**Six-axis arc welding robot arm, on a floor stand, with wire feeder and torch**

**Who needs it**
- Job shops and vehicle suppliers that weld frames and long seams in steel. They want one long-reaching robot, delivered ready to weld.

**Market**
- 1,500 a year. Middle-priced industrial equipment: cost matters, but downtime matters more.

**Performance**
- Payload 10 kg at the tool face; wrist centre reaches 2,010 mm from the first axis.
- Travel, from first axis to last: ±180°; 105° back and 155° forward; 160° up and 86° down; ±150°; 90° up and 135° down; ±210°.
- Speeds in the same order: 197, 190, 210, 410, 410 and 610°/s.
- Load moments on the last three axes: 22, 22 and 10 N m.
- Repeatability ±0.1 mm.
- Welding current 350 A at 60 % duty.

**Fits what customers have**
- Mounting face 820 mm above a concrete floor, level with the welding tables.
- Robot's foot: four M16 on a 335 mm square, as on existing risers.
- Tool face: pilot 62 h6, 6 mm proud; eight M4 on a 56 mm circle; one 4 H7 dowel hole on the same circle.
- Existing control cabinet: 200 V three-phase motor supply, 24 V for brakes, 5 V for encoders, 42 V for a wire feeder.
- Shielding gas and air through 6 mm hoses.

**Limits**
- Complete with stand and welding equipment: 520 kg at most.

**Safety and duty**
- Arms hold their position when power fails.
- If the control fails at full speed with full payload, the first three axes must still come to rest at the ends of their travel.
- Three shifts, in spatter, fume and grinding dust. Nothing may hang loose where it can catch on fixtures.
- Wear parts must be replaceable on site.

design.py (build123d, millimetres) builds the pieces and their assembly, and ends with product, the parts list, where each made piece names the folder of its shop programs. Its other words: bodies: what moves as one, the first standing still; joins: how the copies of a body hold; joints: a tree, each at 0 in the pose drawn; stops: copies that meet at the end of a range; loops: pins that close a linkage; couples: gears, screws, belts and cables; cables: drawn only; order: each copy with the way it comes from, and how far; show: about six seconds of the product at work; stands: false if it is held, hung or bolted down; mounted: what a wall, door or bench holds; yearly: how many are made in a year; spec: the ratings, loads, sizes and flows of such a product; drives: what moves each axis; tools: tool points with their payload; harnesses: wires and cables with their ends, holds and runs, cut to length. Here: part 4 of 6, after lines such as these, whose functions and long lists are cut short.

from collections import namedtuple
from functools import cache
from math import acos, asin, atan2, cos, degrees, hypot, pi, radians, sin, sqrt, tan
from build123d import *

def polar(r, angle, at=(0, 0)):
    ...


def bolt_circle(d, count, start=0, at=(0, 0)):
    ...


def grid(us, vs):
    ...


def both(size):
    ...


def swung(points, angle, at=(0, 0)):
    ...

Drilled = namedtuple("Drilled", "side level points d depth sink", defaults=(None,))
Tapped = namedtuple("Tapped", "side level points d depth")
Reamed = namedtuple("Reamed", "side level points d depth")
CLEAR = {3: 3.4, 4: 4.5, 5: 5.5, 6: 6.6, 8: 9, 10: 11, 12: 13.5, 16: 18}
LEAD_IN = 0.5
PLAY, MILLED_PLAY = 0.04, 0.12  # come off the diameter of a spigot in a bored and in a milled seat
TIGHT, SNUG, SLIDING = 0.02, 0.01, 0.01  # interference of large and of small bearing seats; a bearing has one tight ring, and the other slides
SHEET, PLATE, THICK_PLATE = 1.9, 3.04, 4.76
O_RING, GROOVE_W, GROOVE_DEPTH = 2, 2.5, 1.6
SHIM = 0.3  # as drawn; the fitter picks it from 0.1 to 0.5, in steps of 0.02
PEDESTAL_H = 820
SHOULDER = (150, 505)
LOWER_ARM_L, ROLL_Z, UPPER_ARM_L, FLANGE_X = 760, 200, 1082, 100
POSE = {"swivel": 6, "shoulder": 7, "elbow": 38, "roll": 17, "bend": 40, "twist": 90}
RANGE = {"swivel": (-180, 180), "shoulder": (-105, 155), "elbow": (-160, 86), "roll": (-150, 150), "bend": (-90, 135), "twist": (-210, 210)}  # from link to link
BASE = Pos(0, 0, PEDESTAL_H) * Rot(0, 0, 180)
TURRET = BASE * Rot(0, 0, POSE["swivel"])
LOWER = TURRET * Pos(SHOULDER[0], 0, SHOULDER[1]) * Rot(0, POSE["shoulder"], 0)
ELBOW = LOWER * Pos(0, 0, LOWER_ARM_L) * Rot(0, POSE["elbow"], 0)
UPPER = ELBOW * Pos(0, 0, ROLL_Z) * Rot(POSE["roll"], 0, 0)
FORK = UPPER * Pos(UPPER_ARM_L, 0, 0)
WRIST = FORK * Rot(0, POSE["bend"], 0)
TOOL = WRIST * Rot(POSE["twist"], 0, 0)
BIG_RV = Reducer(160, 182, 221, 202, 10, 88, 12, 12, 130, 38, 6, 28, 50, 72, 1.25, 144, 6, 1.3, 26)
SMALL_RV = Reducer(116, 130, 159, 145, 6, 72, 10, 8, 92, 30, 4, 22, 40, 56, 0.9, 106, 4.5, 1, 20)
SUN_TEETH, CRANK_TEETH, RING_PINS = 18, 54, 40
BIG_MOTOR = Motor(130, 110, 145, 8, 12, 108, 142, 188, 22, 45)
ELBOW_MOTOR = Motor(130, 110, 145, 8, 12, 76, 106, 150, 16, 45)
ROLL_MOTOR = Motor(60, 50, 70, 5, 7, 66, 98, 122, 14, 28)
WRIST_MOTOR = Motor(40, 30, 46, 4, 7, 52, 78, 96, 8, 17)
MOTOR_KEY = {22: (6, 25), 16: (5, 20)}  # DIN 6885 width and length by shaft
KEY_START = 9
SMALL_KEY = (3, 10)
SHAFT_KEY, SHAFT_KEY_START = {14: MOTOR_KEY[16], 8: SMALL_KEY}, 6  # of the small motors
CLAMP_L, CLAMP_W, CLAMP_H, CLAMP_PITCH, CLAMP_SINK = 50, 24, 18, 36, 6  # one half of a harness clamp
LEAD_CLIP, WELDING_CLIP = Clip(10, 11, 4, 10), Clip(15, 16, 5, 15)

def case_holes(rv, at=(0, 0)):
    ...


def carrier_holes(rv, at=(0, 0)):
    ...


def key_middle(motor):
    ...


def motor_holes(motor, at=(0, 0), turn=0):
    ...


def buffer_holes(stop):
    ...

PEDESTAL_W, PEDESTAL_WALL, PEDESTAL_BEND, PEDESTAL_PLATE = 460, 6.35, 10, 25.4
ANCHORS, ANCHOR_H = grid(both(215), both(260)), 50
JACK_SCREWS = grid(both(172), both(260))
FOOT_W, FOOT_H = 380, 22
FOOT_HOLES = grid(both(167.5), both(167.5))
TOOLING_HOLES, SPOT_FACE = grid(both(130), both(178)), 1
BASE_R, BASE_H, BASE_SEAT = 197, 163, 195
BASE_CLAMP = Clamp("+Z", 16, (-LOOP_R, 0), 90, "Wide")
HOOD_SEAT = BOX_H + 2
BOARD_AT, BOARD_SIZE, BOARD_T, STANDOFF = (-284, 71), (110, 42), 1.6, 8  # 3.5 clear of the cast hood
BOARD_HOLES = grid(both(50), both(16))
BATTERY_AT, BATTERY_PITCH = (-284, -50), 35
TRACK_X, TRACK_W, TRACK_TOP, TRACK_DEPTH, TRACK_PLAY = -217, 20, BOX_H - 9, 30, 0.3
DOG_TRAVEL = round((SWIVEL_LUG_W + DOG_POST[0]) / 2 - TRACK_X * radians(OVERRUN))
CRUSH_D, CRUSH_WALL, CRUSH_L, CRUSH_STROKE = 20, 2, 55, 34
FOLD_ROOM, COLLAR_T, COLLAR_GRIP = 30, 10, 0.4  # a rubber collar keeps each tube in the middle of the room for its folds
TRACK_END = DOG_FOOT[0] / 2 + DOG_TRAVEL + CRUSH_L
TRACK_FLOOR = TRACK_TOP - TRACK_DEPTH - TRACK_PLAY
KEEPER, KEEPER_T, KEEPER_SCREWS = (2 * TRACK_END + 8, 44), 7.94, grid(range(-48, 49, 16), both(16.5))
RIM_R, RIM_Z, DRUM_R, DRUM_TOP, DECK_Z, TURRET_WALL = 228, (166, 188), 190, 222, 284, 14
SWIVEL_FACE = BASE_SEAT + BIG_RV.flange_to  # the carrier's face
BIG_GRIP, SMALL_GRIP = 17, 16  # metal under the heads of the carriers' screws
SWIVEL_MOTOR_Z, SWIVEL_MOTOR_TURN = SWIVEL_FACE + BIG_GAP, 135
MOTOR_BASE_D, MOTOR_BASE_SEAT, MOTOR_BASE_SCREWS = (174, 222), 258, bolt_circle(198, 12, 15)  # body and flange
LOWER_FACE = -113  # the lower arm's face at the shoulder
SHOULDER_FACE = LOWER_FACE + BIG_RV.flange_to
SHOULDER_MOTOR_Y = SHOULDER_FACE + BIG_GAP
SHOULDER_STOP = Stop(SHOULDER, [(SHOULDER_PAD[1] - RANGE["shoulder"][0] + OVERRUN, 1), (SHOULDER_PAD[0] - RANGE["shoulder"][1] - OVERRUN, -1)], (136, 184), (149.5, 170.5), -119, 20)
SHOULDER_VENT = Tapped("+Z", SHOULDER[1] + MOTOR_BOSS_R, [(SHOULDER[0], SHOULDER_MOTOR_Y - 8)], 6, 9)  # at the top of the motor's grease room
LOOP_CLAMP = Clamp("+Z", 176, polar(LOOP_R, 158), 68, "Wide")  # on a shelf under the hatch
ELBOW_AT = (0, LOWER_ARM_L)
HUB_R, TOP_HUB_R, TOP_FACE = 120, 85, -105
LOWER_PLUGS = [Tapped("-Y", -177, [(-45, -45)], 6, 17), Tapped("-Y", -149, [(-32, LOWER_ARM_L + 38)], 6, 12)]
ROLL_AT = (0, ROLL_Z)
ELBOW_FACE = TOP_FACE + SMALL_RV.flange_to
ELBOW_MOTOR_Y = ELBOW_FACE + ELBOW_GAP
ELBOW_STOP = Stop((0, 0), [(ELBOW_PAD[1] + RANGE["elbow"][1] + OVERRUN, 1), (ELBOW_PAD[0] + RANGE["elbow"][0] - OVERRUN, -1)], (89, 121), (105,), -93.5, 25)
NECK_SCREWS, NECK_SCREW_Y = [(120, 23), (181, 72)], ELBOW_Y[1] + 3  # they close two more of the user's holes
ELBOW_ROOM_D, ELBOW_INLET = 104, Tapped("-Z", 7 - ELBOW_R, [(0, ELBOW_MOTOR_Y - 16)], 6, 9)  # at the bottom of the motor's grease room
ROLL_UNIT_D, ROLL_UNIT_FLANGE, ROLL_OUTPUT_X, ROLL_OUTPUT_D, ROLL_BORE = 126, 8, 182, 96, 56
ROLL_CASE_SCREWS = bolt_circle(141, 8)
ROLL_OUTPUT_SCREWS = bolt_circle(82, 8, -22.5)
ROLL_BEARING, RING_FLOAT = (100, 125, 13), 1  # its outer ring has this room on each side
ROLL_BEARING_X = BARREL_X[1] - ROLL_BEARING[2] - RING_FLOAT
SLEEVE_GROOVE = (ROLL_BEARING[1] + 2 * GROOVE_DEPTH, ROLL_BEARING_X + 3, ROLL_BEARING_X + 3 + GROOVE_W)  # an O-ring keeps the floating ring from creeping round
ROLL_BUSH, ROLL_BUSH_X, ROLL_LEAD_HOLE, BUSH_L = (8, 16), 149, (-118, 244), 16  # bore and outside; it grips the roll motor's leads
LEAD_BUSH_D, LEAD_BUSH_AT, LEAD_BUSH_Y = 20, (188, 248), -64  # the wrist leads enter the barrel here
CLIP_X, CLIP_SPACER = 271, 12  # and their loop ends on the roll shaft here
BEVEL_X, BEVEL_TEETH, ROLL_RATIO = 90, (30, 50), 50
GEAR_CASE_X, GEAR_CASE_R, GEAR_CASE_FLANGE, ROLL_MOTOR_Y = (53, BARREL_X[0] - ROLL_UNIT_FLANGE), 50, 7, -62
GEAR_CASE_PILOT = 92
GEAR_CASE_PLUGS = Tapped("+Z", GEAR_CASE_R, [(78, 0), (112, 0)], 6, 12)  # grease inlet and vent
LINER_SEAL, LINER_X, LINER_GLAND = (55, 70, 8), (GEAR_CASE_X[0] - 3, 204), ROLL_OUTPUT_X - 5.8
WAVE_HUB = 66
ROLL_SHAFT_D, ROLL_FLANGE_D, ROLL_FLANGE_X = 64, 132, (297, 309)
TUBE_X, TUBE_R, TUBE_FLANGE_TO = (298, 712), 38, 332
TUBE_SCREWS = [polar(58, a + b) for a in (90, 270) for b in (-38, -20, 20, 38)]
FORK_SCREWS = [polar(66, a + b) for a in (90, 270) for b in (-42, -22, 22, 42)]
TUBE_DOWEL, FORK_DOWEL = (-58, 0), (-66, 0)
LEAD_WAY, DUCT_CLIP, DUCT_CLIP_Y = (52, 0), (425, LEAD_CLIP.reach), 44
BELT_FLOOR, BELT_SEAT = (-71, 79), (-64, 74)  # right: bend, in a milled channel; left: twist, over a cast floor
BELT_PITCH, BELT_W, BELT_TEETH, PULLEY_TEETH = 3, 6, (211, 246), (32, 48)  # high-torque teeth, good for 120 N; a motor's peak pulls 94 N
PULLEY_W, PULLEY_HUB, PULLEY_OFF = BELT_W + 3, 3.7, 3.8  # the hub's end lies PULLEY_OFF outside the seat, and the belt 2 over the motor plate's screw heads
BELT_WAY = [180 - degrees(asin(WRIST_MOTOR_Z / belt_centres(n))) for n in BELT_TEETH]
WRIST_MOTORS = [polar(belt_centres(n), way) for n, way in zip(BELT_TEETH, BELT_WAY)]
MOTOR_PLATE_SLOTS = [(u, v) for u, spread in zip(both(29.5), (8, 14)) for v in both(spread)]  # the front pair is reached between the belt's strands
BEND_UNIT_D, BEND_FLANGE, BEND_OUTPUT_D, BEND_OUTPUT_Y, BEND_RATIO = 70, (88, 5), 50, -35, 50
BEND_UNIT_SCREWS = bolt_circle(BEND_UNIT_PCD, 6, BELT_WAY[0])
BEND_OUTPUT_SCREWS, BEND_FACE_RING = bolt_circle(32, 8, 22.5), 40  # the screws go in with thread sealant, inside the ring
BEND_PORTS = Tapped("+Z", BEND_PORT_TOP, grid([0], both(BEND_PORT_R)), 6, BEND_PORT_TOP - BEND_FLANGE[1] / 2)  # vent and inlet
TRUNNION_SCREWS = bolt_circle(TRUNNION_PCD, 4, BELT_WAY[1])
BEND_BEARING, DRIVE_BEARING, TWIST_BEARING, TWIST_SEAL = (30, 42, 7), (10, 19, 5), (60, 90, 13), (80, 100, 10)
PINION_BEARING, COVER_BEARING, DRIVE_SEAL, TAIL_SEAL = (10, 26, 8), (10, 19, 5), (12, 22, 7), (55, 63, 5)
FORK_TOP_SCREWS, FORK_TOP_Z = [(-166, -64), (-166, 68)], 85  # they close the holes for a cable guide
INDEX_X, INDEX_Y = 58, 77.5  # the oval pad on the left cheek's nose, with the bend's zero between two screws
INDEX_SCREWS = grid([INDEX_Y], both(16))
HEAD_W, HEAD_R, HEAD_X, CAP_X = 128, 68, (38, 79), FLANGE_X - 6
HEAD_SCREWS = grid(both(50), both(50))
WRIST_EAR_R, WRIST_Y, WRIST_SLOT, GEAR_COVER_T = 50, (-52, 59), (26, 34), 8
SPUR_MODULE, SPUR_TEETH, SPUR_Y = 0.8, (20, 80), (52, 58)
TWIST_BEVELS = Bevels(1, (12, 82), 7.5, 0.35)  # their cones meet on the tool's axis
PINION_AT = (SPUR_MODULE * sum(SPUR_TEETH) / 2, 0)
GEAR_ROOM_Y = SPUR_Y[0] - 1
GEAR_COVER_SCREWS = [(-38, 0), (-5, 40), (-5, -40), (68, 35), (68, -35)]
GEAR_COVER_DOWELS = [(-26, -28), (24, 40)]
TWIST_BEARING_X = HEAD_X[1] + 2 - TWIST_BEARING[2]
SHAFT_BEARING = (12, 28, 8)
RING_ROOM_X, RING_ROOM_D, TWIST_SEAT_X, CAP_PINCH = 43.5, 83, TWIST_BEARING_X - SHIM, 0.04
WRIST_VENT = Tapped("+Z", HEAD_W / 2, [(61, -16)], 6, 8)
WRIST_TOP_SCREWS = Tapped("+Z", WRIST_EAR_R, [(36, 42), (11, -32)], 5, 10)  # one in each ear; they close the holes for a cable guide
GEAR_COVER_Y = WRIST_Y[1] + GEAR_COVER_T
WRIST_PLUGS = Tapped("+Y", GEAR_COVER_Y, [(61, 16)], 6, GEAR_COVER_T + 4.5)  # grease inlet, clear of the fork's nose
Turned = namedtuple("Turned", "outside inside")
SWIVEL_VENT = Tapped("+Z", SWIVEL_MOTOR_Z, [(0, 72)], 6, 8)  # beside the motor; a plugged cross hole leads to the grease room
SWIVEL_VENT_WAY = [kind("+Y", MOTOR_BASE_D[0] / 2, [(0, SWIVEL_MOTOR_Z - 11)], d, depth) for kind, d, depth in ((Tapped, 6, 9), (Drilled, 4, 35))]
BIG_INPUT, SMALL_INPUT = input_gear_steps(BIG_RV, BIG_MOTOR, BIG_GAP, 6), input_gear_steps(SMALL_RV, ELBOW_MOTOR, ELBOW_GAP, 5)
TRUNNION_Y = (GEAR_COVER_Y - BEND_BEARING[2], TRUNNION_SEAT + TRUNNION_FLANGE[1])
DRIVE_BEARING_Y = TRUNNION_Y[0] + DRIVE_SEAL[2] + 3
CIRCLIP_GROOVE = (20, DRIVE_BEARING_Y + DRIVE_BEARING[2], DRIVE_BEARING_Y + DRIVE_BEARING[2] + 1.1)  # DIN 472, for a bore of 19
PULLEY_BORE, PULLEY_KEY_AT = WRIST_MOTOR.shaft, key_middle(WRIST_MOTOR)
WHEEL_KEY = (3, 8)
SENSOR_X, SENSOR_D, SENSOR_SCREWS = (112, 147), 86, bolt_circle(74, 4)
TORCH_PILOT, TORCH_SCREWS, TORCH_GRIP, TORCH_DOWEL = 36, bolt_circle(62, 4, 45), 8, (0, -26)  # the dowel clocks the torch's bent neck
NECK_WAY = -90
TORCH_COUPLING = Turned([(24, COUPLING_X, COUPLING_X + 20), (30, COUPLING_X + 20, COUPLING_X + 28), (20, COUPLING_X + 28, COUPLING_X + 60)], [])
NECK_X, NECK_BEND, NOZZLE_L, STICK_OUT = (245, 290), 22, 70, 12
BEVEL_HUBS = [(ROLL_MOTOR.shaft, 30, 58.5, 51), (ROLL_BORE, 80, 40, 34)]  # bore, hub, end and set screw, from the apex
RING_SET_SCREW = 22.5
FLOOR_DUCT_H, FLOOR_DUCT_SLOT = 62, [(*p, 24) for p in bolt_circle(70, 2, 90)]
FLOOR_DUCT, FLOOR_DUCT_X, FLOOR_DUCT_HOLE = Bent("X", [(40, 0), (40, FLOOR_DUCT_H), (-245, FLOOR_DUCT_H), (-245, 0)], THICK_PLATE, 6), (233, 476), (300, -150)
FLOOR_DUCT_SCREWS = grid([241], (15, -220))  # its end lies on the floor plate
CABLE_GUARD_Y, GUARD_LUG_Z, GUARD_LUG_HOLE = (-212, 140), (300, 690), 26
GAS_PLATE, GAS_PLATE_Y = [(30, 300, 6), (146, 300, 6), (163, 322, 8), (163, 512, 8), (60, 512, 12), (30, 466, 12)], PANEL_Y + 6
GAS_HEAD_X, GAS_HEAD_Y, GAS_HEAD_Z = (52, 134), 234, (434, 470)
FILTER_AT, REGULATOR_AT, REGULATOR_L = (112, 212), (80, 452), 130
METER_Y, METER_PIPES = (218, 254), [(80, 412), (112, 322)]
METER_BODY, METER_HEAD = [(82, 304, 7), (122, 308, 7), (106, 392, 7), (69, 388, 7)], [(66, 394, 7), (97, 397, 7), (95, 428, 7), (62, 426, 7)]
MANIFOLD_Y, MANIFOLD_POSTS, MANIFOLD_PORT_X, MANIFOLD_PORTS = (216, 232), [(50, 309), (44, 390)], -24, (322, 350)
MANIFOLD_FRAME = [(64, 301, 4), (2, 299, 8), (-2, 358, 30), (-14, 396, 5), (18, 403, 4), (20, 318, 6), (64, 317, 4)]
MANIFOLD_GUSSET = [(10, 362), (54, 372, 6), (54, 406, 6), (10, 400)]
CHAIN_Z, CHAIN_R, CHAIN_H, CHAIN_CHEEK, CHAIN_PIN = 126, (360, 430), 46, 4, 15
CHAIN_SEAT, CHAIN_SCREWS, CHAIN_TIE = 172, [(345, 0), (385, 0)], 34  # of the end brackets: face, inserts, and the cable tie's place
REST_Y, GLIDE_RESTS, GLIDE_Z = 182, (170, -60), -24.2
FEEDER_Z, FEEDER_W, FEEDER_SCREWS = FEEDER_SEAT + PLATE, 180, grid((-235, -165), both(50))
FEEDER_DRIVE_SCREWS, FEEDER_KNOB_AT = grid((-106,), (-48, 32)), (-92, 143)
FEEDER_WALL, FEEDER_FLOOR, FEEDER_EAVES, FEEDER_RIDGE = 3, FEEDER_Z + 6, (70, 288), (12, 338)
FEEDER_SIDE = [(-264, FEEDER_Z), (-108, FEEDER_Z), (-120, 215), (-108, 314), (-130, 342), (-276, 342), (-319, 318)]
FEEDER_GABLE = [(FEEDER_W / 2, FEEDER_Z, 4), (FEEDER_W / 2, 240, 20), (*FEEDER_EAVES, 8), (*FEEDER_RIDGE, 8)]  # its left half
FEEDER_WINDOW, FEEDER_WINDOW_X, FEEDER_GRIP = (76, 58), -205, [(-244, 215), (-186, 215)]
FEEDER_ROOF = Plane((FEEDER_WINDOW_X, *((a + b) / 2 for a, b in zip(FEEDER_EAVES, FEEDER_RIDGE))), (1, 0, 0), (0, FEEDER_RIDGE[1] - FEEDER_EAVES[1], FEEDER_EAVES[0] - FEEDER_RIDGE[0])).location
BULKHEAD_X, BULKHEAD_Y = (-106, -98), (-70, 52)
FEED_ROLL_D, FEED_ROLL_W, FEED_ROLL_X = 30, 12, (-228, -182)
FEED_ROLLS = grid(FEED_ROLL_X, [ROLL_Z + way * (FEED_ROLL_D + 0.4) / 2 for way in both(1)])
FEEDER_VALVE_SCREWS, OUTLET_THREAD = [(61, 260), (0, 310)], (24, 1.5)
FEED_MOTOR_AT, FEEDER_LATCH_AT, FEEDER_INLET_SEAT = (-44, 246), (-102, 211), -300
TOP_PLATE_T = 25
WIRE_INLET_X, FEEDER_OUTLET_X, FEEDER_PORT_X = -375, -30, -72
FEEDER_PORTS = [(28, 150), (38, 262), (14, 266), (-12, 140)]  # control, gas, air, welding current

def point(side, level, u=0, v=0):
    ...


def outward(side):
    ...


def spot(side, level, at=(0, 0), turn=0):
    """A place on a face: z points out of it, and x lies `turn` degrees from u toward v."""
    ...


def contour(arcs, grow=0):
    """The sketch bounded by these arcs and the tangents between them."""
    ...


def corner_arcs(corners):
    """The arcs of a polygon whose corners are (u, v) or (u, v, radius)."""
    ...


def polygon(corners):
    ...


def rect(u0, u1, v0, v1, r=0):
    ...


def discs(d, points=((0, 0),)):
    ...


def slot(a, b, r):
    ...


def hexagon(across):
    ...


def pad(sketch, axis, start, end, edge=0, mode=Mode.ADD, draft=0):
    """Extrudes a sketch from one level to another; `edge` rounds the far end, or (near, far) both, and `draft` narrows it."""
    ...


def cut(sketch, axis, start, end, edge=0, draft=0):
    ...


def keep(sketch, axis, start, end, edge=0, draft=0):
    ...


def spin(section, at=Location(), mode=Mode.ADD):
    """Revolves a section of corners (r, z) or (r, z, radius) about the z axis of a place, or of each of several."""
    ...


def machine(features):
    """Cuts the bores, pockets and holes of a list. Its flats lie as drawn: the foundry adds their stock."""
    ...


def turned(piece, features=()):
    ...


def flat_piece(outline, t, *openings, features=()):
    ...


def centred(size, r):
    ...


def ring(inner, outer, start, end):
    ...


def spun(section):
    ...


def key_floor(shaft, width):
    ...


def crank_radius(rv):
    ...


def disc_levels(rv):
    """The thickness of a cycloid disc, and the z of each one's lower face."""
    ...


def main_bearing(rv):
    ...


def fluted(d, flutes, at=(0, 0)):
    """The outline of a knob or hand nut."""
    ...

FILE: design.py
def make_flow_meter():
    back, front = METER_Y
    foot, top = (100, 320), (90, 376)
    with BuildPart() as meter:
        pad(polygon(METER_BODY), "Y", back, front, (2, 6))
        pad(polygon(METER_HEAD), "Y", back, front, (2, 6))
        pad(Pos(84, sum(METER_Y) / 2) * hexagon(22), "Z", 386, 400)  # union nut
        cut(slot(foot, top, 6), "Y", front, front - 8)  # sight slot, with the float's tube in it
        spin(ring(0, 8, -8, hypot(top[0] - foot[0], top[1] - foot[1]) + 8), Plane(point("Y", front - 6, *foot), z_dir=point("Y", 0, *top) - point("Y", 0, *foot)).location)
        pad(fluted(16, 8, METER_PIPES[0]), "Y", front, front + 8)  # needle valve
    return meter.part


def make_gas_filter():
    """A domed bowl on the head's lid."""
    seat = GAS_HEAD_Z[1]
    with BuildPart() as bowl:
        pad(rect(GAS_HEAD_X[0] - 2, GAS_HEAD_X[1] + 2, GAS_PLATE_Y, GAS_HEAD_Y, 10), "Z", seat, seat + 5, 2)
        pad(Pos(*FILTER_AT) * hexagon(32), "Z", seat + 5, seat + 13)
        spin([(0, 13), (15, 13), (14, 38, 11), (0, 38)], Pos(*FILTER_AT, seat))
        pad(discs(7, [FILTER_AT]), "Z", seat + 36, seat + 42, 1)  # bleed screw
        pad(discs(8, grid((62, 86), (GAS_HEAD_Y - 10,))), "Z", seat + 5, seat + 8, 2)
    return bowl.part


def hose_fitting(side, level, at, length):
    """A push-in fitting, with its mouth at this level."""
    way = sum(outward(side))
    spin([(0, -length), (5.5, -length), (5.5, -4), (4, -4), (4, -2), (6, -2), (6, 0), (0, 0)], spot(side, level, at))
    pad(Pos(*at) * hexagon(13), side[1], level - way * 10, level - way * 17)


def make_gas_manifold():
    """An open bracket that leads the hoses in and out."""
    with BuildPart() as manifold:
        pad(polygon(MANIFOLD_FRAME), "Y", *MANIFOLD_Y, 2.5)
        pad(polygon(MANIFOLD_GUSSET), "Y", MANIFOLD_Y[0], MANIFOLD_Y[0] + 5)
        for at, level in zip(MANIFOLD_POSTS, (MANIFOLD_Y[1], MANIFOLD_Y[0] + 5)):
            pad(Pos(*at) * hexagon(8), "Y", level, level + 3.5)
        for z in MANIFOLD_PORTS:
            hose_fitting("-X", MANIFOLD_PORT_X, (sum(MANIFOLD_Y) / 2, z), 30)
        pad(Pos(34, sum(MANIFOLD_Y) / 2) * hexagon(11), "Z", 314, 328)  # test port's cap
    return manifold.part


def make_gas_regulator():
    """Union nut, spring bonnet and lock ring."""
    end = REGULATOR_L
    with BuildPart() as regulator:
        pad(hexagon(27), "Z", 0, 10)
        spin([(0, 10), (21, 10, 3), (21, 26), (19.5, 27), (19.5, 29), (21, 30), (20, end - 14, 3), (16, end - 12), (16, end - 7), (0, end - 7)])
        pad(fluted(48, 12), "Z", end - 7, end)
        cut(discs(4, grid([0], (52, 72))), "X", 22, 17)  # vents
    return regulator.part


def make_regulator_knob():
    with BuildPart() as knob:
        spin([(0, 0), (21, 0), (20, 19, 8), (0, 22)], Pos(0, 0, REGULATOR_L))
        keep(fluted(43, 10), "Z", REGULATOR_L, REGULATOR_L + 30)
    return knob.part


def make_feeder_case():
    """The feeder is drawn in the elbow's frame; its wire runs on the roll axis. The case is a gabled hood, open at the front."""
    half, gable = FEEDER_W / 2, corner_arcs(FEEDER_GABLE + [(-y, z, r) for y, z, r in FEEDER_GABLE[::-1]])
    with BuildPart() as room:
        pad(contour(gable, -FEEDER_WALL), "X", -330, 0)
        keep(polygon([(-262, FEEDER_FLOOR), (0, FEEDER_FLOOR), (0, 340), (-273, 340), (-315, 316)]), "Y", -half, half)
        cut(discs(16, FEEDER_SCREWS), "Z", FEEDER_Z, FEEDER_Z + 19)
        cut(slot(*FEEDER_GRIP, 11), "Y", half, half - 12)
    with BuildPart() as cheek:  # beside the drive; its top leans in with the hood
        pad(polygon([(-140, FEEDER_Z), (-50, FEEDER_Z), (-76, 246, 20), (-86, 286, 12), (-140, 286)]), "Y", -half, 0)
        keep(polygon([(8 - half, FEEDER_Z), (12 - half, FEEDER_Z), (12 - half, 256), (-67, 286), (-70, 286), (8 - half, 257)]), "X", -150, 0)
    with BuildPart() as case:
        pad(contour(gable), "X", -330, 0)
        keep(polygon(FEEDER_SIDE), "Y", -half, half)
        spin(ring(0, 30, 284, -FEEDER_INLET_SEAT), spot("-X", 0, ROLL_AT))
        add(room.part, mode=Mode.SUBTRACT)
        add(cheek.part)
        pad(rect(-140, -50, 8 - half, half - 20), "Z", FEEDER_Z, FEEDER_FLOOR)
        add(FEEDER_ROOF * flat_piece(centred(FEEDER_WINDOW, 5), -2 * FEEDER_WALL), mode=Mode.SUBTRACT)
        cut(slot(*FEEDER_GRIP, 8), "Y", half, half - 9, 3)
        cut(discs(6, FEEDER_SCREWS), "Z", FEEDER_Z, FEEDER_Z + 16)
        cut(discs(CLEAR[6], FEEDER_DRIVE_SCREWS), "Z", FEEDER_Z, FEEDER_FLOOR)
        cut(discs(10, [ROLL_AT]), "X", FEEDER_INLET_SEAT, -270)
    return case.part


def make_feeder_window():
    with BuildPart() as pane:
        pad(centred(FEEDER_WINDOW, 5), "Z", 0, -FEEDER_WALL)
        pad(centred([side + 6 for side in FEEDER_WINDOW], 8), "Z", 0, 2, 1.5)
    return pane.part


def make_feeder_drive():
    """A cast frame: foot, bulkhead and roll plate, with the gear motor and the two pressure arms."""
    (back, front), (right, left), plate, r = BULKHEAD_X, BULKHEAD_Y, -FEED_ROLL_W / 2, FEED_ROLL_D / 2
    control, _, _, current = FEEDER_PORTS
    with BuildPart() as drive:
        pad(polygon([(-60, 110), (left - 6, 110), (left, 130, 10), (left, 240, 6), (70, 252, 6), (64, 282, 8), (21, 318, 8), (-8, 318, 6), (-8, 278, 6),
                     (right, 268, 20), (right, 218, 20), (-44, 180, 20)]), "X", back, front, 2)
        cut(slot((-36, 132), (-30, 158), 8), "X", back, front)
        pad(rect(-124, -88, -62, 46, 8), "Z", FEEDER_FLOOR, FEEDER_FLOOR + 17, 4)
        pad(polygon([(-252, 160, 12), (back + 1, 172), (back + 1, 250), (-252, 250, 12)]), "Y", plate, plate - 10)
        pad(discs(10, FEED_ROLLS), "Y", plate, 4 - plate, 1)
        for at in FEED_ROLLS:
            spin([(0, plate + 1), (r, plate + 1), (r, -0.6), (r - 0.6, 0), (r, 0.6), (r, -plate), (0, -plate)], spot("+Y", 0, at))
        for x, way in zip(FEED_ROLL_X, (-1, 1)):  # each arm is pressed down by a thumb screw
            pad(slot((x - way * 12, 242), (x + way * 22, 242), 7), "Y", plate, 6 - plate, 2)
            pad(discs(6, [(x + way * 16, 3)]), "Z", 242, 270)
            pad(fluted(22, 8, (x + way * 16, 3)), "Z", 266, 292)
        pad(slot((-205, 190), (-205, 236), 32), "Y", plate - 10, -66, 6)  # worm gear case
        spin([(0, -200), (24, -200), (24, -84, 4), (15, -82), (15, -70, 3), (0, -70)], spot("+X", 0, FEED_MOTOR_AT))  # motor, with its tacho in front
        pad(Pos(*control) * centred((30, 30), 4), "X", front, front + 4)
        spin([(0, front), (11.5, front), (11.5, -86), (13, -86), (13, -78), (11.5, -78), (11.5, FEEDER_PORT_X), (0, FEEDER_PORT_X)], spot("+X", 0, control))
        pad(discs(20, [current]), "X", front, FEEDER_PORT_X, 1)
        pad(Pos(*current) * hexagon(24), "X", front, front + 12)
        pad(discs(20, [FEEDER_KNOB_AT]), "Y", left - 14, left)
        pad(discs(16, [FEEDER_LATCH_AT]), "Y", left - 14, left + 2)
        cut(discs(OUTLET_THREAD[0], [ROLL_AT]), "X", front, back)
        cut(discs(5, FEEDER_VALVE_SCREWS), "X", front, back)
        cut(discs(6, [FEEDER_LATCH_AT]), "Y", left + 2, left - 10)
        cut(discs(6, FEEDER_DRIVE_SCREWS), "Z", FEEDER_FLOOR, FEEDER_FLOOR + 14)
        cut(discs(8, [FEEDER_KNOB_AT]), "Y", left, left - 12)
    return drive.part


def make_feeder_valve():
    """The gas valve and the air's way, on a plate under the gable."""
    front = BULKHEAD_X[1]
    with BuildPart() as valve:
        pad(polygon([(-8, 248, 6), (72, 248, 6), (66, 284, 8), (22, 320, 8), (-8, 320, 6)]), "X", front, front + 3)
        pad(rect(2, 50, 253, 277, 4), "X", front + 3, front + 8, 1.5)
        for at in FEEDER_PORTS[1:3]:
            hose_fitting("+X", FEEDER_PORT_X, at, 20)
        spin([(0, 3), (13, 3), (13, 20, 3), (0, 20)], spot("+X", front, (22, 294)))  # coil
        pad(Pos(22, 294) * hexagon(10), "X", front + 20, front + 25)
        cut(discs(CLEAR[5], FEEDER_VALVE_SCREWS), "X", front, front + 3)
    return valve.part


def make_feeder_outlet():
    """The torch cable's central coupling, with its hand nut and the wire's guide tube."""
    (back, front), neck = BULKHEAD_X, OUTLET_THREAD[0] / 2
    with BuildPart() as outlet:
        spin([(1, -168), (2.5, -168), (5, -160), (5, back), (neck, back), (neck, front), (25, front), (25, front + 5, 1), (17, front + 5), (17, FEEDER_OUTLET_X, 2), (1, FEEDER_OUTLET_X)])
        pad(fluted(50, 12), "Z", -72, -50)
    return outlet.part


def make_feeder_inlet():
    """The conduit's quick coupling, with the wire's guide tube."""
    seat, end = FEEDER_INLET_SEAT, WIRE_INLET_X
    with BuildPart() as inlet:
        spin([(1, end), (8, end), (8, end + 4), (12, end + 4, 2), (12, end + 26, 2), (8, end + 26), (8, seat), (5, seat), (5, -250), (2.5, -242), (1, -242)])
        pad(hexagon(22), "Z", seat, seat - 9)
        cut(discs(2), "Z", seat, seat - 9)
    return inlet.part


def make_feeder_latch():
    with BuildPart() as latch:
        pad(discs(6), "Z", 0, -10)
        pad(discs(10), "Z", 0, 26)
        pad(fluted(26, 10), "Z", 26, 36)
        pad(discs(14), "Z", 36, 39, 2)
    return latch.part


def make_feeder_knob():
    """Two rounded wings on a hub."""
    seat = BULKHEAD_Y[1]
    with BuildPart() as knob:
        pad(discs(30, [FEEDER_KNOB_AT]), "Y", seat, seat + 22, 3)
        pad(slot((-98, 161), (-80, 159), 15), "Y", seat + 10, seat + 40, (4, 10))
        pad(slot((-98, 129), (-74, 127), 11), "Y", seat + 10, seat + 40, (4, 9))
        pad(discs(8, [FEEDER_KNOB_AT]), "Y", seat, seat - 10)
    return knob.part


def make_shock_sensor():
    """The torch's pieces lie along z, which is the tool's x."""
    start, end = SENSOR_X
    return turned(Turned([(SENSOR_D, start, start + 5), (SENSOR_D - 2, start + 5, end - 5), (SENSOR_D, end - 5, end)], [(44, start, end - 12), (TORCH_PILOT, end - 12, end)]),
                  [Drilled("+Z", end, SENSOR_SCREWS, CLEAR[5], end - start, (9, 10)), Tapped("+Z", end, TORCH_SCREWS, 4, 10), Reamed("+Z", end, [TORCH_DOWEL], 4, 6)])


def make_torch_body():
    start = SENSOR_X[1]
    folds = [(40 - k - 2 * (k % 2), start + 9 * k + 4) for k in range(6)]
    spigot = (TORCH_PILOT - PLAY) / 2
    with BuildPart() as body:
        spin([(0, start - 12), (spigot - LEAD_IN, start - 12), (spigot, start - 12 + LEAD_IN), (spigot, start), (40, start), *folds, (27, start + 52), (24, NECK_X[0] - 6, 3), (16, NECK_X[0]), (0, NECK_X[0])])
        cut(discs(CLEAR[4], TORCH_SCREWS), "Z", start, start + TORCH_GRIP)
        cut(discs(7.6, TORCH_SCREWS), "Z", start + TORCH_GRIP, NECK_X[0])
        machine([Reamed("-Z", start, swung([TORCH_DOWEL], -NECK_WAY), 4 + TIGHT, 6)])
        for d, near, far in TORCH_COUPLING.outside:
            cut(discs(d + PLAY), "Z", near, far)
    return body.part


def make_torch_coupling():
    return turned(TORCH_COUPLING)


def make_torch_neck():
    with BuildPart() as neck:
        spin([(0, NECK_X[0]), (15, NECK_X[0]), (11, NECK_X[1] - 12), (0, NECK_X[1] - 12)])
        with BuildSketch(Plane.XY.offset(NECK_X[1] - 12)):
            Circle(10)
        revolve(axis=Axis((12 / tan(radians(NECK_BEND / 2)), 0, NECK_X[1] - 12), (0, 1, 0)), revolution_arc=NECK_BEND)
    return neck.part


def make_gas_nozzle():
    """With the contact tip and the wire's end; z runs from the neck's bend."""
    return spun([(0, 12), (11, 12), (11, 45, 20), (8, NOZZLE_L), (6.5, NOZZLE_L), (8, 40), (3, 40), (3, NOZZLE_L - 2), (0.6, NOZZLE_L), (0.6, NOZZLE_L + STICK_OUT), (0, NOZZLE_L + STICK_OUT)])


# ---------------------------------------------------------------- where each copy goes, in the order of assembly

PLACES, BODIES, ORDER, JOINS = {}, {"base": []}, [[]], []
JOINTS, COUPLES = [], []


def where(frame, *p):
    return [round(c, 3) for c in (frame * Pos(*p)).position]


def heading(frame, *p):
    return [round(c, 6) for c in ((frame * Pos(*p)).position - frame.position).normalized()]


def place(name, body, *places):
    """Adds copies of a piece to a body, and gives their names."""
    known = PLACES.setdefault(name, [])
    names = [f"{name}-{len(known) + k + 1}" for k in range(len(places))]
    known += places
    BODIES.setdefault(body, []).extend(names)
    return names


def step(names, frame, travel, way=(0, 0, 1)):
    ORDER[-1].append({"put": names, "from": heading(frame, *way), "travel": travel})
    return names


def put(name, body, *places, travel=40, way=(0, 0, 1)):
    return step(place(name, body, *places), places[0], travel, way)


def bring_in(side, travel):
    """What the last step puts comes in from this side first."""
    last = ORDER[-1].pop()
    ORDER[-1].append({"put": last["put"], "path": [[c * last["travel"] for c in last["from"]], [c * travel for c in side]]})


def screws(d, length, body, frame, side, level, points, kind="Screw", deep=2, beside=None):
    """`deep`: how far the heads lie below the open; `beside`: they are brought in from that side before they are driven."""
    names = put(f"{kind} M{d}x{length}", body, *(frame * spot(side, level, p) for p in points), travel=length + deep)
    if beside:
        bring_in(heading(frame, *beside), 100)
    return names


def join(names, other, how):
    JOINS.extend([name, other, how] for name in names)
    return names


def lock(names, other):
    return join(names, other, "glue")


def put_o_ring(bore, body, face):
    return put(f"O-ring {bore}", body, face * Pos(0, 0, -GROOVE_DEPTH / 2))


def put_plugs(body, frame, holes, owner, sunk=0, name="Grease plug"):
    lock(put(name, body, *(frame * spot(holes.side, holes.level, p) * Pos(0, 0, -sunk) for p in holes.points)), owner)


def put_buffers(body, frame, stop):
    for seat in buffer_holes(stop).places:
        put("Stop buffer" if stop is SHOULDER_STOP else "Elbow buffer", body, frame * seat, travel=20)


def put_key(key, shaft, body, frame, middle):
    put("Key {}x{}".format(*key), body, frame * spot("+X", key_floor(shaft, key[0]), (0, middle), 90), travel=key[0] + 1)


def lock_key(key, shaft, body, frame, z, hub):
    """A set screw on the key's back keeps the hub from sliding."""
    lock(put("Set screw M4x5", body, frame * spot("+X", key_floor(shaft, key[0]) + key[0] + 5, (0, z)), travel=20), hub)


def begin_group():
    ORDER.append([])


def put_group(name, frame, travel, way=(0, 0, 1)):
    steps = ORDER.pop()
    ORDER[-1].append({"group": name, "steps": steps})
    step(["@" + name], frame, travel, way)


def hinge(name, on, moves, frame, axis=(0, 0, 1)):
    JOINTS.append({"name": name, "type": "hinge", "on": on, "moves": moves, "at": where(frame, 0, 0, 0), "axis": heading(frame, *axis)})
    if name in RANGE:
        JOINTS[-1]["range"] = [end - POSE[name] for end in RANGE[name]]


def couple(follows, drive, follower, driver, **how):
    COUPLES.append({"follows": follows, "drive": drive, "between": [follower, driver], **how})


def bearing(name, outer_body, inner_body, frame):
    return place(name + " outer ring", outer_body, frame) + place(name + " inner ring", inner_body, frame)


def servo_motor(size, axis, body, frame, turn=0):
    """Stator, brake, encoder and rotor of the motor of an axis."""
    hinge(axis + " rotor", body, axis + " rotor", frame)
    fixed = [place(f"{size} motor {part}", body, frame)[0] for part in ("stator", "brake", "encoder")]
    return fixed + place(f"{size} motor rotor", axis + " rotor", frame * Rot(0, 0, turn))


def cycloidal_reducer(size, rv, axis, motor_body, case_body, frame, sense):
    """The carrier is fast to the motor's link; sense is 1 where the case turns about the frame's z as the axis does."""
    turn = sense * POSE[axis]
    case, carrier = place(f"{size} reducer case", case_body, frame * Rot(0, 0, turn))[0], place(f"{size} reducer carrier", motor_body, frame)[0]
    names = [case, carrier] + place(f"{size} reducer seal", case_body, frame * spot("-Z", -rv.pilot - 2))
    for z in (-rv.flange_from, -rv.flange_to - main_bearing(rv)[2]):
        names += bearing(f"{size} main bearing", case_body, motor_body, frame * Pos(0, 0, z))
    cranks, lobed = [], []
    for k, at in enumerate(bolt_circle(2 * crank_radius(rv), 3), 1):
        hinge(f"{axis} crank {k}", motor_body, f"{axis} crank {k}", frame * Pos(*at))
        cranks += place(f"{size} reducer crank", f"{axis} crank {k}", frame * Pos(*at) * Rot(0, 0, RING_PINS * turn))
    for k, z in enumerate(disc_levels(rv)[1], 1):
        centre = frame * Pos(*polar(rv.throw, RING_PINS * turn + 180 * (k - 1)), z)
        hinge(f"{axis} disc {k}", f"{axis} crank 1", f"{axis} disc {k}", centre * Pos(crank_radius(rv), 0))
        lobed += place(f"{size} cycloid disc", f"{axis} disc {k}", centre * Rot(0, 0, 180 * (k - 1)))
        couple(f"{axis} disc {k}", axis, lobed[-1], case, ratio=-sense * RING_PINS, unit=True)
    for k, crank in enumerate(cranks, 1):
        couple(f"{axis} crank {k}", f"{axis} disc 1", crank, lobed[0], ratio=-1, unit=True)
    return names + lobed + cranks


def geared_motor(size, gear, axis, body, frame, turn, motor, steps, crank):
    """A large motor with its input gear keyed and screwed on, put into its seat."""
    width, length = MOTOR_KEY[motor.shaft]
    rotor, shaft = axis + " rotor", frame * Rot(180, 0, 0)
    put_o_ring(motor.pilot, body, frame)
    begin_group()
    parts = step(servo_motor(size, axis, body, frame * Rot(0, 0, turn), -turn), frame, 10)
    put(f"Key {width}x{length}", rotor, shaft * spot("+X", key_floor(motor.shaft, width), (0, KEY_START + length / 2), 90))
    sun, = put(gear, rotor, shaft, travel=60)
    lock(screws(width, 90, rotor, shaft, "+Z", steps.outside[-1][2], [(0, 0)]), parts[-1])
    put_group(axis + " motor", frame, 160)
    screws(8, 25, body, frame, "+Z", motor.flange, motor_holes(motor, turn=turn))
    couple(rotor, f"{axis} crank 3", sun, crank, ratio=-CRANK_TEETH / SUN_TEETH)

def belt_motor(k, axis, driven, pulley):
    """A wrist motor on its slotted plate, with its pulley and belt."""
    side = ("-Y", "+Y")[k]
    frame = FORK * spot(side, BELT_SEAT[k], WRIST_MOTORS[k], BELT_WAY[k])
    begin_group()
    step(servo_motor("Wrist", axis, "upper arm", frame * Rot(180, 0, 0)), frame, 10)
    put("Motor plate", "upper arm", frame)
    screws(4, 8, "upper arm", frame, "+Z", PLATE, motor_holes(WRIST_MOTOR))
    small = put_pulley("Motor pulley", axis + " rotor", frame)
    put_group(axis + " motor", frame, 130)
    screws(4, 10, "upper arm", frame, "+Z", PLATE, MOTOR_PLATE_SLOTS)
    belt = place(f"{axis.title()} belt", "upper arm", FORK * spot(side, BELT_SEAT[k], turn=BELT_WAY[k]) * Pos(0, 0, PULLEY_OFF + PULLEY_HUB + (PULLEY_W - BELT_W) / 2))
    ORDER[-1].append({"put": belt, "in_place": "wound"})  # slipped over the pulleys, and tensioned by the plate's slots before its screws are tightened
    couple(axis + " rotor", driven, small, pulley, belt=belt[0])


def put_pulley(name, body, seat):
    put_key(SMALL_KEY, PULLEY_BORE, body, seat, PULLEY_KEY_AT)
    pulley, = put(name, body, seat * Pos(0, 0, PULLEY_OFF))
    lock_key(SMALL_KEY, PULLEY_BORE, body, seat, PULLEY_OFF + PULLEY_HUB + PULLEY_W / 2, pulley)
    return pulley


def clamp_frame(frame, clamp):
    return frame * spot(*clamp[:4])


def close_clamp(body, frame, clamp):
    """The wide ones lie in the base and the turret, and are reached from above through the turret's hatch."""
    seat, deep = clamp_frame(frame, clamp), DECK_Z - clamp.level if clamp.size == "Wide" else 8
    put(f"{clamp.size} clamp half", body, seat * spot("-Z", 2 * CLAMP_H), travel=deep + 48, way=DOWN)
    screws(6, 40, body, seat, "+Z", 2 * CLAMP_H - CLAMP_SINK, bolt_circle(CLAMP_PITCH, 2, 90), deep=deep)


def put_clip(name, clip, body, seat):
    eye, = put(name, body, seat, travel=15)
    return {"by": eye, "at": where(seat, 0, -clip.reach, clip.d / 2 + 1), "along": heading(seat, 1, 0, 0)}


def put_clamp(body, frame, clamp):
    half, = put(f"{clamp.size} clamp half", body, clamp_frame(frame, clamp))
    return {"by": half, "at": where(clamp_frame(frame, clamp), 0, 0, CLAMP_H), "along": heading(clamp_frame(frame, clamp), 1, 0, 0)}


FLOOR, ROLL_AXIS = Location(), ELBOW * spot("+X", 0, ROLL_AT)
UP, DOWN, FORWARD, BACK, LEFT, RIGHT = (0, 0, 1), (0, 0, -1), (1, 0, 0), (-1, 0, 0), (0, 1, 0), (0, -1, 0)
hinge("swivel", "base", "turret", TURRET * Pos(0, 0, SWIVEL_FACE))
hinge("shoulder", "turret", "lower arm", LOWER * Pos(0, SHOULDER_FACE, 0), LEFT)
hinge("elbow", "lower arm", "elbow housing", ELBOW * Pos(0, ELBOW_FACE, 0), LEFT)
hinge("roll", "elbow housing", "upper arm", UPPER * Pos(ROLL_BEARING_X, 0, 0), FORWARD)
hinge("bend", "upper arm", "wrist", WRIST, LEFT)
hinge("twist", "wrist", "tool", TOOL * Pos(TWIST_BEARING_X, 0, 0), FORWARD)

# Pedestal
put("Floor plate", "base", FLOOR)
for turn_by in (0, 180):
    join(put("Pedestal shell", "base", Rot(0, 0, turn_by)), "Floor plate-1", "weld")
put("Top plate", "base", Pos(0, 0, PEDESTAL_H - TOP_PLATE_T))
join(["Pedestal shell-2", "Top plate-1"], "Pedestal shell-1", "weld")
join(["Top plate-1"], "Pedestal shell-2", "weld")
for name, rest in (("Chain anchor", Pos(-PEDESTAL_W / 2, REST_Y, CHAIN_Z - CHAIN_SEAT) * Rot(0, 0, 180)),
                   *(("Chain rest", Pos(x, PEDESTAL_W / 2, GLIDE_Z) * Rot(0, 0, 90)) for x in GLIDE_RESTS)):
    join(put(name, "base", BASE * rest * Pos(0, 0, -PEDESTAL_WALL), way=FORWARD), "Pedestal shell-1", "weld")
for shell, side, y in zip(("Pedestal shell-1", "Pedestal shell-2"), ("-Y", "+Y"), CABLE_GUARD_Y):
    join(put("Guard lug", "base", *(spot(side, y, (PEDESTAL_W / 2, z)) * Pos(0, 0, -PEDESTAL_WALL) for z in GUARD_LUG_Z), way=FORWARD), shell, "weld")
screws(16, 40, "base", FLOOR, "+Z", 40, JACK_SCREWS)  # their tips stand on the floor, and level the pedestal
FLOOR_ANCHORS = put("Floor anchor", "base", *(Pos(*at) for at in ANCHORS))
put("Anchor washer", "base", *(Pos(*at, PEDESTAL_PLATE) for at in ANCHORS))
put("Anchor nut", "base", *(Pos(*at, PEDESTAL_PLATE + 3) for at in ANCHORS))
put("Floor duct", "base", FLOOR, travel=80)
screws(6, 45, "base", FLOOR, "+Z", FLOOR_DUCT_H, FLOOR_DUCT_SCREWS)
put("Duct grommet", "base", Pos(*FLOOR_DUCT_HOLE, FLOOR_DUCT_H - THICK_PLATE))

# Base and swivel
begin_group()
put("Base", "base", BASE)
HOLDS = {"base": put_clamp("base", BASE, BASE_CLAMP)}
join(put("Glide tape", "base", BASE, travel=200), "Base-1", "glue")
TRACK = BASE * spot("+Z", TRACK_FLOOR, (TRACK_X, 0), 90)
CRUSH_TUBES = []
for hand, turn_by in (("right", 180), ("left", 0)):
    end_wall = TRACK * Rot(0, 0, turn_by) * spot("-X", TRACK_END, (0, TRACK_DEPTH / 2))
    begin_group()
    CRUSH_TUBES += put("Crush tube", "base", end_wall)
    join(put("Tube collar", "base", end_wall * Pos(0, 0, (CRUSH_L - COLLAR_T) / 2)), CRUSH_TUBES[-1], "press")
    put_group(hand + " crush tube", TRACK, 60)
put("Swivel dog", "swivel dog", TRACK)
JOINTS.append({"name": "swivel dog", "type": "slide", "on": "base", "moves": "swivel dog", "at": where(TRACK, 0, 0, TRACK_DEPTH / 2), "axis": heading(TRACK, *FORWARD), "range": list(both(DOG_TRAVEL))})
put("Dog keeper", "base", TRACK * Pos(0, 0, TRACK_TOP - TRACK_FLOOR))
screws(6, 20, "base", TRACK, "+Z", TRACK_TOP - TRACK_FLOOR + KEEPER_T, KEEPER_SCREWS)  # class 12.9; the dog's heel lifts with 25 kN
put_group("base", BASE, 40)
screws(16, 45, "base", BASE, "+Z", FOOT_H - SPOT_FACE, FOOT_HOLES)
put_o_ring(BIG_RV.body, "base", BASE * Pos(0, 0, BASE_SEAT))
swivel_reducer = step(cycloidal_reducer("Large", BIG_RV, "swivel", "turret", "base", TURRET * Pos(0, 0, SWIVEL_FACE), -1), BASE, 80)
screws(10, 40, "base", BASE, "+Z", SWIVEL_FACE - BIG_RV.flange_from, case_holes(BIG_RV))
put_o_ring(BIG_RV.face_ring, "turret", TURRET * Pos(0, 0, SWIVEL_FACE))
begin_group()
put("Turret", "turret", TURRET)
begin_group()
SWIVEL_SEAT = TURRET * Rot(0, 0, SWIVEL_MOTOR_TURN)
put("Motor base", "turret", SWIVEL_SEAT)
put_plugs("turret", SWIVEL_SEAT, SWIVEL_VENT, "Motor base-1")
put_plugs("turret", SWIVEL_SEAT, SWIVEL_VENT_WAY[0], "Motor base-1", sunk=1)
put_group("motor base", TURRET, 140, DOWN)
screws(10, 25, "turret", TURRET, "-Z", SWIVEL_FACE - BIG_RV.pilot + 10, MOTOR_BASE_SCREWS, deep=90)
HOLDS["loop"] = put_clamp("turret", TURRET, LOOP_CLAMP)
put_group("turret", TURRET, 120)
screws(12, 35, "turret", TURRET, "+Z", SWIVEL_FACE + BIG_GRIP, carrier_holes(BIG_RV))
geared_motor("Large", "Large input gear", "swivel", "turret", TURRET * Pos(0, 0, SWIVEL_MOTOR_Z), SWIVEL_MOTOR_TURN, BIG_MOTOR, BIG_INPUT, swivel_reducer[-1])

# Lower arm, with the reducers of shoulder and elbow
put_buffers("turret", TURRET, SHOULDER_STOP)
put_plugs("turret", TURRET, SHOULDER_VENT, "Turret-1", sunk=1)
begin_group()
put("Lower arm", "lower arm", LOWER)
put_o_ring(BIG_RV.body, "lower arm", LOWER * spot("+Y", LOWER_FACE))
shoulder_reducer = step(cycloidal_reducer("Large", BIG_RV, "shoulder", "turret", "lower arm", TURRET * spot("+Y", SHOULDER_FACE, SHOULDER), 1), LOWER, 80, LEFT)
screws(10, 40, "lower arm", LOWER, "+Y", SHOULDER_FACE - BIG_RV.flange_from, case_holes(BIG_RV))
put_o_ring(SMALL_RV.body, "lower arm", LOWER * spot("+Y", TOP_FACE, ELBOW_AT))
elbow_reducer = step(cycloidal_reducer("Small", SMALL_RV, "elbow", "elbow housing", "lower arm", ELBOW * spot("+Y", ELBOW_FACE), -1), LOWER, 60, LEFT)
screws(6, 30, "lower arm", LOWER, "+Y", ELBOW_FACE - SMALL_RV.flange_from, case_holes(SMALL_RV, ELBOW_AT))
put_o_ring(BIG_RV.face_ring, "turret", LOWER * spot("+Y", SHOULDER_FACE))
put_o_ring(SMALL_RV.face_ring, "elbow housing", ELBOW * spot("+Y", ELBOW_FACE))
for ports in LOWER_PLUGS:
    put_plugs("lower arm", LOWER, ports, "Lower arm-1")
put_group("lower arm", LOWER, 200, RIGHT)
screws(12, 35, "turret", TURRET, "+Y", SHOULDER_FACE + BIG_GRIP, carrier_holes(BIG_RV, SHOULDER))
geared_motor("Large", "Large input gear", "shoulder", "turret", TURRET * spot("+Y", SHOULDER_MOTOR_Y, SHOULDER), 180, BIG_MOTOR, BIG_INPUT, shoulder_reducer[-1])

# Elbow housing with the roll drive
begin_group()
put("Elbow housing", "elbow housing", ELBOW)
join(put("Bearing sleeve", "elbow housing", ROLL_AXIS), "Elbow housing-1", "glue")  # retaining compound
put(f"O-ring {ROLL_BEARING[1]}", "elbow housing", ROLL_AXIS * Pos(0, 0, SLEEVE_GROOVE[1] + GROOVE_W / 2))
put_buffers("elbow housing", ELBOW, ELBOW_STOP)
put_plugs("elbow housing", ELBOW, ELBOW_INLET, "Elbow housing-1", sunk=1)
screws(6, 10, "elbow housing", ELBOW, "+Y", NECK_SCREW_Y, NECK_SCREWS, "Button screw")
hinge("roll input", "elbow housing", "roll input", ROLL_AXIS * Pos(0, 0, GEAR_CASE_X[1]))
step(place("Roll reducer housing", "elbow housing", ROLL_AXIS) + place("Roll flexspline", "upper arm", UPPER * spot("+X", 0)) + place("Roll wave generator", "roll input", ROLL_AXIS), ELBOW, 60, BACK)
put_key(SMALL_KEY, WAVE_HUB, "roll input", ROLL_AXIS, BEVEL_X + BEVEL_HUBS[1][3])
put("Bevel wheel", "roll input", ROLL_AXIS * Pos(0, 0, BEVEL_X), way=DOWN)
lock_key(SMALL_KEY, WAVE_HUB, "roll input", ROLL_AXIS, BEVEL_X + BEVEL_HUBS[1][3], "Bevel wheel-1")
put(f"O-ring {GEAR_CASE_PILOT}", "elbow housing", ROLL_AXIS * Pos(0, 0, GEAR_CASE_X[1] - GROOVE_DEPTH / 2), way=DOWN)
put("Roll gear case", "elbow housing", ELBOW * Pos(0, 0, ROLL_Z), way=BACK)
put_plugs("elbow housing", ELBOW * Pos(0, 0, ROLL_Z), GEAR_CASE_PLUGS, "Roll gear case-1", sunk=1)
screws(5, 25, "elbow housing", ROLL_AXIS, "-Z", GEAR_CASE_X[1] - GEAR_CASE_FLANGE, ROLL_CASE_SCREWS)
ROLL_SEAT = ELBOW * spot("-Y", ROLL_MOTOR_Y, (BEVEL_X, ROLL_Z))
PINION = ROLL_SEAT * Rot(0, 0, 180 / BEVEL_TEETH[0]) * Pos(0, 0, ROLL_MOTOR_Y)
begin_group()
step(servo_motor("Roll", "roll", "elbow housing", ROLL_SEAT, 180 / BEVEL_TEETH[0]), ROLL_SEAT, 10)
put_key(SHAFT_KEY[ROLL_MOTOR.shaft], ROLL_MOTOR.shaft, "roll rotor", PINION, -ROLL_MOTOR_Y - key_middle(ROLL_MOTOR))
put("Bevel pinion", "roll rotor", PINION, way=DOWN)
lock_key(SHAFT_KEY[ROLL_MOTOR.shaft], ROLL_MOTOR.shaft, "roll rotor", PINION, BEVEL_HUBS[0][3], "Bevel pinion-1")
put_group("roll motor", ROLL_SEAT, 140)  # on liquid gasket, as are gear cover and board hood; the film isn't drawn
screws(5, 16, "elbow housing", ROLL_SEAT, "+Z", ROLL_MOTOR.flange, motor_holes(ROLL_MOTOR), deep=ROLL_MOTOR.length)
join(put("Roll lead bush", "elbow housing", ELBOW * spot("-X", ROLL_BUSH_X, ROLL_LEAD_HOLE), travel=20), "Elbow housing-1", "press")
put(f"O-ring {LINER_SEAL[0]}", "upper arm", UPPER * spot("+X", LINER_GLAND + O_RING / 2), travel=140)
begin_group()
put("Roll shaft", "upper arm", UPPER * spot("+X", 0))
join(step(bearing("Roll bearing", "elbow housing", "upper arm", UPPER * spot("+X", ROLL_BEARING_X)), UPPER, 130, BACK)[1:], "Roll shaft-1", "press")
join(put("Cable liner", "upper arm", UPPER * spot("+X", 0), way=DOWN), "Roll shaft-1", "press")
join(put("Dowel 6x14", "upper arm", UPPER * spot("+X", ROLL_FLANGE_X[1] - 7, TUBE_DOWEL)), "Roll shaft-1", "press")
CLIP_SEAT = UPPER * spot("-Z", -ROLL_SHAFT_D / 2 - CLIP_SPACER, (CLIP_X - LEAD_CLIP.reach, 0), -90)
put("Clip spacer", "upper arm", CLIP_SEAT * Pos(0, 0, -CLIP_SPACER))
# The wrist harness is clipped to the loose shaft and laid round it; its tail is drawn out through the bush's hole as the shaft goes in
WRIST_HOLDS = {"shaft": put_clip("P-clip", LEAD_CLIP, "upper arm", CLIP_SEAT)}
screws(4, 8, "upper arm", CLIP_SEAT, "+Z", 2, [(0, 0)], "Button screw", deep=34)
put_group("roll shaft", UPPER, 260, FORWARD)
join(put("Lead bush", "elbow housing", ELBOW * spot("-Y", LEAD_BUSH_Y, LEAD_BUSH_AT), travel=110), "Elbow housing-1", "press")
screws(6, 16, "upper arm", UPPER, "+X", ROLL_OUTPUT_X + 8, ROLL_OUTPUT_SCREWS, deep=125)
join(put("Liner seal", "elbow housing", ROLL_AXIS * Pos(0, 0, GEAR_CASE_X[0]), way=DOWN), "Roll gear case-1", "press")
put_group("elbow", ELBOW, 200, LEFT)
put("Bolt ring", "elbow housing", ELBOW * spot("+Y", ELBOW_FACE + SMALL_GRIP), travel=100)
screws(10, 35, "elbow housing", ELBOW, "+Y", ELBOW_FACE + SMALL_GRIP + THICK_PLATE, carrier_holes(SMALL_RV))
geared_motor("Elbow", "Small input gear", "elbow", "elbow housing", ELBOW * spot("+Y", ELBOW_MOTOR_Y), -90, ELBOW_MOTOR, SMALL_INPUT, elbow_reducer[-1])
couple("roll input", "roll", "Roll wave generator-1", "Roll flexspline-1", ratio=-ROLL_RATIO, unit=True)
couple("roll rotor", "roll input", "Bevel pinion-1", "Bevel wheel-1", ratio=-BEVEL_TEETH[1] / BEVEL_TEETH[0])

# Arm tube
put("Arm tube", "upper arm", UPPER, way=FORWARD)
for row, way in ((TUBE_SCREWS[:4], UP), (TUBE_SCREWS[4:], DOWN)):
    screws(6, 35, "upper arm", UPPER, "+X", TUBE_FLANGE_TO, row, beside=way)
DUCT_CLIP_SEAT = UPPER * spot("+Y", DUCT_CLIP_Y, DUCT_CLIP, 180)
WRIST_HOLDS["duct"] = put_clip("P-clip", LEAD_CLIP, "upper arm", DUCT_CLIP_SEAT)
screws(4, 8, "upper arm", DUCT_CLIP_SEAT, "+Z", 2, [(0, 0)], "Button screw", deep=40)
put("Pilot ring", "upper arm", UPPER * spot("+X", TUBE_X[1]))
join(put("Dowel 6x14", "upper arm", UPPER * spot("+X", TUBE_X[1] - 7, FORK_DOWEL)), "Arm tube-1", "press")

# Wrist unit
TOOL_AXIS, PINION_AXIS = TOOL * spot("+X", 0), WRIST * spot("+Y", 0, PINION_AT)
RING_AXIS = WRIST * spot("+X", PINION_AT[0], turn=180 / TWIST_BEVELS.teeth[1])
begin_group()
put("Fork", "upper arm", FORK)
screws(5, 6, "upper arm", FORK, "+Z", FORK_TOP_Z, FORK_TOP_SCREWS, "Button screw")
screws(4, 6, "upper arm", FORK, "+X", INDEX_X, INDEX_SCREWS, "Button screw")
begin_group()
put("Wrist body", "wrist", WRIST)
join(step(bearing("Shaft bearing", "wrist", "twist input", WRIST * spot("+Y", GEAR_ROOM_Y - SHAFT_BEARING[2])), WRIST, 30, LEFT)[:1], "Wrist body-1", "press")
put_plugs("wrist", WRIST, WRIST_VENT, "Wrist body-1")
put_plugs("wrist", WRIST, WRIST_TOP_SCREWS, "Wrist body-1", sunk=2, name="Set screw M5x6")
join(put("Tail seal", "wrist", WRIST * spot("+X", RING_ROOM_X - TAIL_SEAL[2]), travel=50), "Wrist body-1", "press")
# These two shims set the mounting distances of pinion and ring gear, for their contact pattern and 0.03 to 0.05 of backlash
put("Pinion shim", "wrist", PINION_AXIS * Pos(0, 0, GEAR_ROOM_Y - PINION_BEARING[2] - SHIM))
put("Ring shim", "wrist", WRIST * spot("+X", TWIST_SEAT_X))
begin_group()
hinge("twist pinion", "wrist", "twist pinion", PINION_AXIS * Pos(0, 0, GEAR_ROOM_Y))
put("Twist pinion", "twist pinion", PINION_AXIS)
join(step(bearing("Pinion bearing", "wrist", "twist pinion", PINION_AXIS * Pos(0, 0, GEAR_ROOM_Y - PINION_BEARING[2])), PINION_AXIS, 30)[1:], "Twist pinion-1", "press")
put_key(WHEEL_KEY, PINION_BEARING[0], "twist pinion", PINION_AXIS, sum(SPUR_Y) / 2)
put("Twist wheel", "twist pinion", PINION_AXIS)
join(step(bearing("Cover bearing", "wrist", "twist pinion", PINION_AXIS * Pos(0, 0, WRIST_Y[1])), PINION_AXIS, 30)[1:], "Twist pinion-1", "press")
put_group("twist pinion", PINION_AXIS, 50)
begin_group()
put("Tool flange", "tool", TOOL_AXIS)
join(step(bearing("Twist bearing", "wrist", "tool", TOOL_AXIS * Pos(0, 0, TWIST_BEARING_X)), TOOL, 60, BACK)[1:], "Tool flange-1", "press")
join(put("Ring gear", "tool", RING_AXIS, way=DOWN), "Tool flange-1", "press")
for side, level in (("+X", 35), ("-X", -35)):
    lock(put("Set screw M4x5", "tool", RING_AXIS * spot(side, level, (0, RING_SET_SCREW))), "Ring gear-1")
put_group("tool flange", TOOL_AXIS, 60)
put("Ring shim", "wrist", WRIST * spot("+X", TWIST_BEARING_X + TWIST_BEARING[2]))
put_o_ring(TWIST_BEARING[1], "wrist", WRIST * spot("+X", HEAD_X[1] + GROOVE_DEPTH))
put("Wrist cap", "wrist", WRIST, way=FORWARD)
screws(5, 20, "wrist", WRIST, "+X", CAP_X - 5, HEAD_SCREWS)
join(put("Twist seal", "wrist", WRIST * spot("-X", CAP_X), way=DOWN), "Wrist cap-1", "press")
join(put("Dowel 4x10", "wrist", *(WRIST * spot("+Y", WRIST_Y[1] - 5, at) for at in GEAR_COVER_DOWELS)), "Wrist body-1", "press")
put("Preload washer", "wrist", PINION_AXIS * Pos(0, 0, WRIST_Y[1] + COVER_BEARING[2]))
put("Gear cover", "wrist", WRIST, way=LEFT)
screws(4, 12, "wrist", WRIST, "+Y", GEAR_COVER_Y - 4.4, GEAR_COVER_SCREWS)
put_plugs("wrist", WRIST, WRIST_PLUGS, "Gear cover-1")
join(step(bearing("Bend bearing", "wrist", "upper arm", WRIST * spot("+Y", TRUNNION_Y[0])), WRIST, 20, LEFT)[:1], "Gear cover-1", "press")
put_group("wrist", FORK, 150, FORWARD)
BEND_SEAT = FORK * spot("-Y", BELT_SEAT[0], turn=BELT_WAY[0])
hinge("bend input", "upper arm", "bend input", BEND_SEAT)
put(f"O-ring {BEND_FACE_RING}", "wrist", WRIST * spot("-Y", BEND_OUTPUT_Y - GROOVE_DEPTH / 2), travel=60)
step(place("Bend reducer housing", "upper arm", BEND_SEAT) + place("Bend flexspline", "wrist", WRIST * spot("-Y", BELT_SEAT[0])), BEND_SEAT, 60)
lock(screws(5, 20, "wrist", WRIST, "-Y", BELT_SEAT[0] + 17, BEND_OUTPUT_SCREWS, deep=30), "Wrist body-1")
step(place("Bend reducer cover", "upper arm", BEND_SEAT) + place("Bend wave generator", "bend input", BEND_SEAT), BEND_SEAT, 60)
screws(4, 12, "upper arm", FORK, "-Y", BELT_SEAT[0] - BEND_FLANGE[1], BEND_UNIT_SCREWS)
put_plugs("upper arm", BEND_SEAT, BEND_PORTS, "Bend reducer cover-1")
TWIST_AXIS = WRIST * spot("+Y", 0, turn=180 / SPUR_TEETH[0])
hinge("twist input", "wrist", "twist input", TWIST_AXIS * Pos(0, 0, GEAR_ROOM_Y))
begin_group()
put("Trunnion", "upper arm", FORK * spot("+Y", 0, turn=BELT_WAY[1]))
join(put("Drive seal", "upper arm", FORK * spot("-Y", TRUNNION_Y[0] + DRIVE_SEAL[2])), "Trunnion-1", "press")
put("Twist shaft", "twist input", TWIST_AXIS, way=DOWN)
join(step(bearing("Drive bearing", "upper arm", "twist input", FORK * spot("+Y", DRIVE_BEARING_Y)), FORK, 30, LEFT)[1:], "Twist shaft-1", "press")
join(put("Circlip", "upper arm", FORK * spot("+Y", CIRCLIP_GROOVE[1])), "Trunnion-1", "snap")
put_group("trunnion", FORK, 60, LEFT)
screws(4, 10, "upper arm", FORK, "+Y", TRUNNION_Y[1], TRUNNION_SCREWS)
belt_motor(0, "bend", "bend input", put_pulley("Driven pulley", "bend input", BEND_SEAT))
belt_motor(1, "twist", "twist input", put_pulley("Driven pulley", "twist input", TWIST_AXIS * Pos(0, 0, BELT_SEAT[1])))
put_group("wrist unit", FORK, 40, FORWARD)
for row, way in ((FORK_SCREWS[:4], UP), (FORK_SCREWS[4:], DOWN)):
    screws(6, 25, "upper arm", UPPER, "-X", TUBE_X[1] - 13, row, deep=36, beside=way)
couple("bend input", "bend", "Bend wave generator-1", "Bend flexspline-1", ratio=BEND_RATIO, unit=True)
couple("twist pinion", "twist", "Twist pinion-1", "Ring gear-1", ratio=-TWIST_BEVELS.teeth[1] / TWIST_BEVELS.teeth[0])
couple("twist input", "twist pinion", "Twist shaft-1", "Twist wheel-1", ratio=-SPUR_TEETH[1] / SPUR_TEETH[0])

# Encoder board and battery
BOARD = BASE * Pos(*BOARD_AT, HOOD_SEAT + STANDOFF) * Rot(0, 0, 90)
put("Standoff", "base", *(BOARD * Pos(*at, -STANDOFF) for at in BOARD_HOLES))
put("Encoder board", "base", BOARD)
screws(3, 6, "base", BOARD, "+Z", BOARD_T, BOARD_HOLES)
put("Battery", "base", BASE * Pos(*BATTERY_AT, HOOD_SEAT))
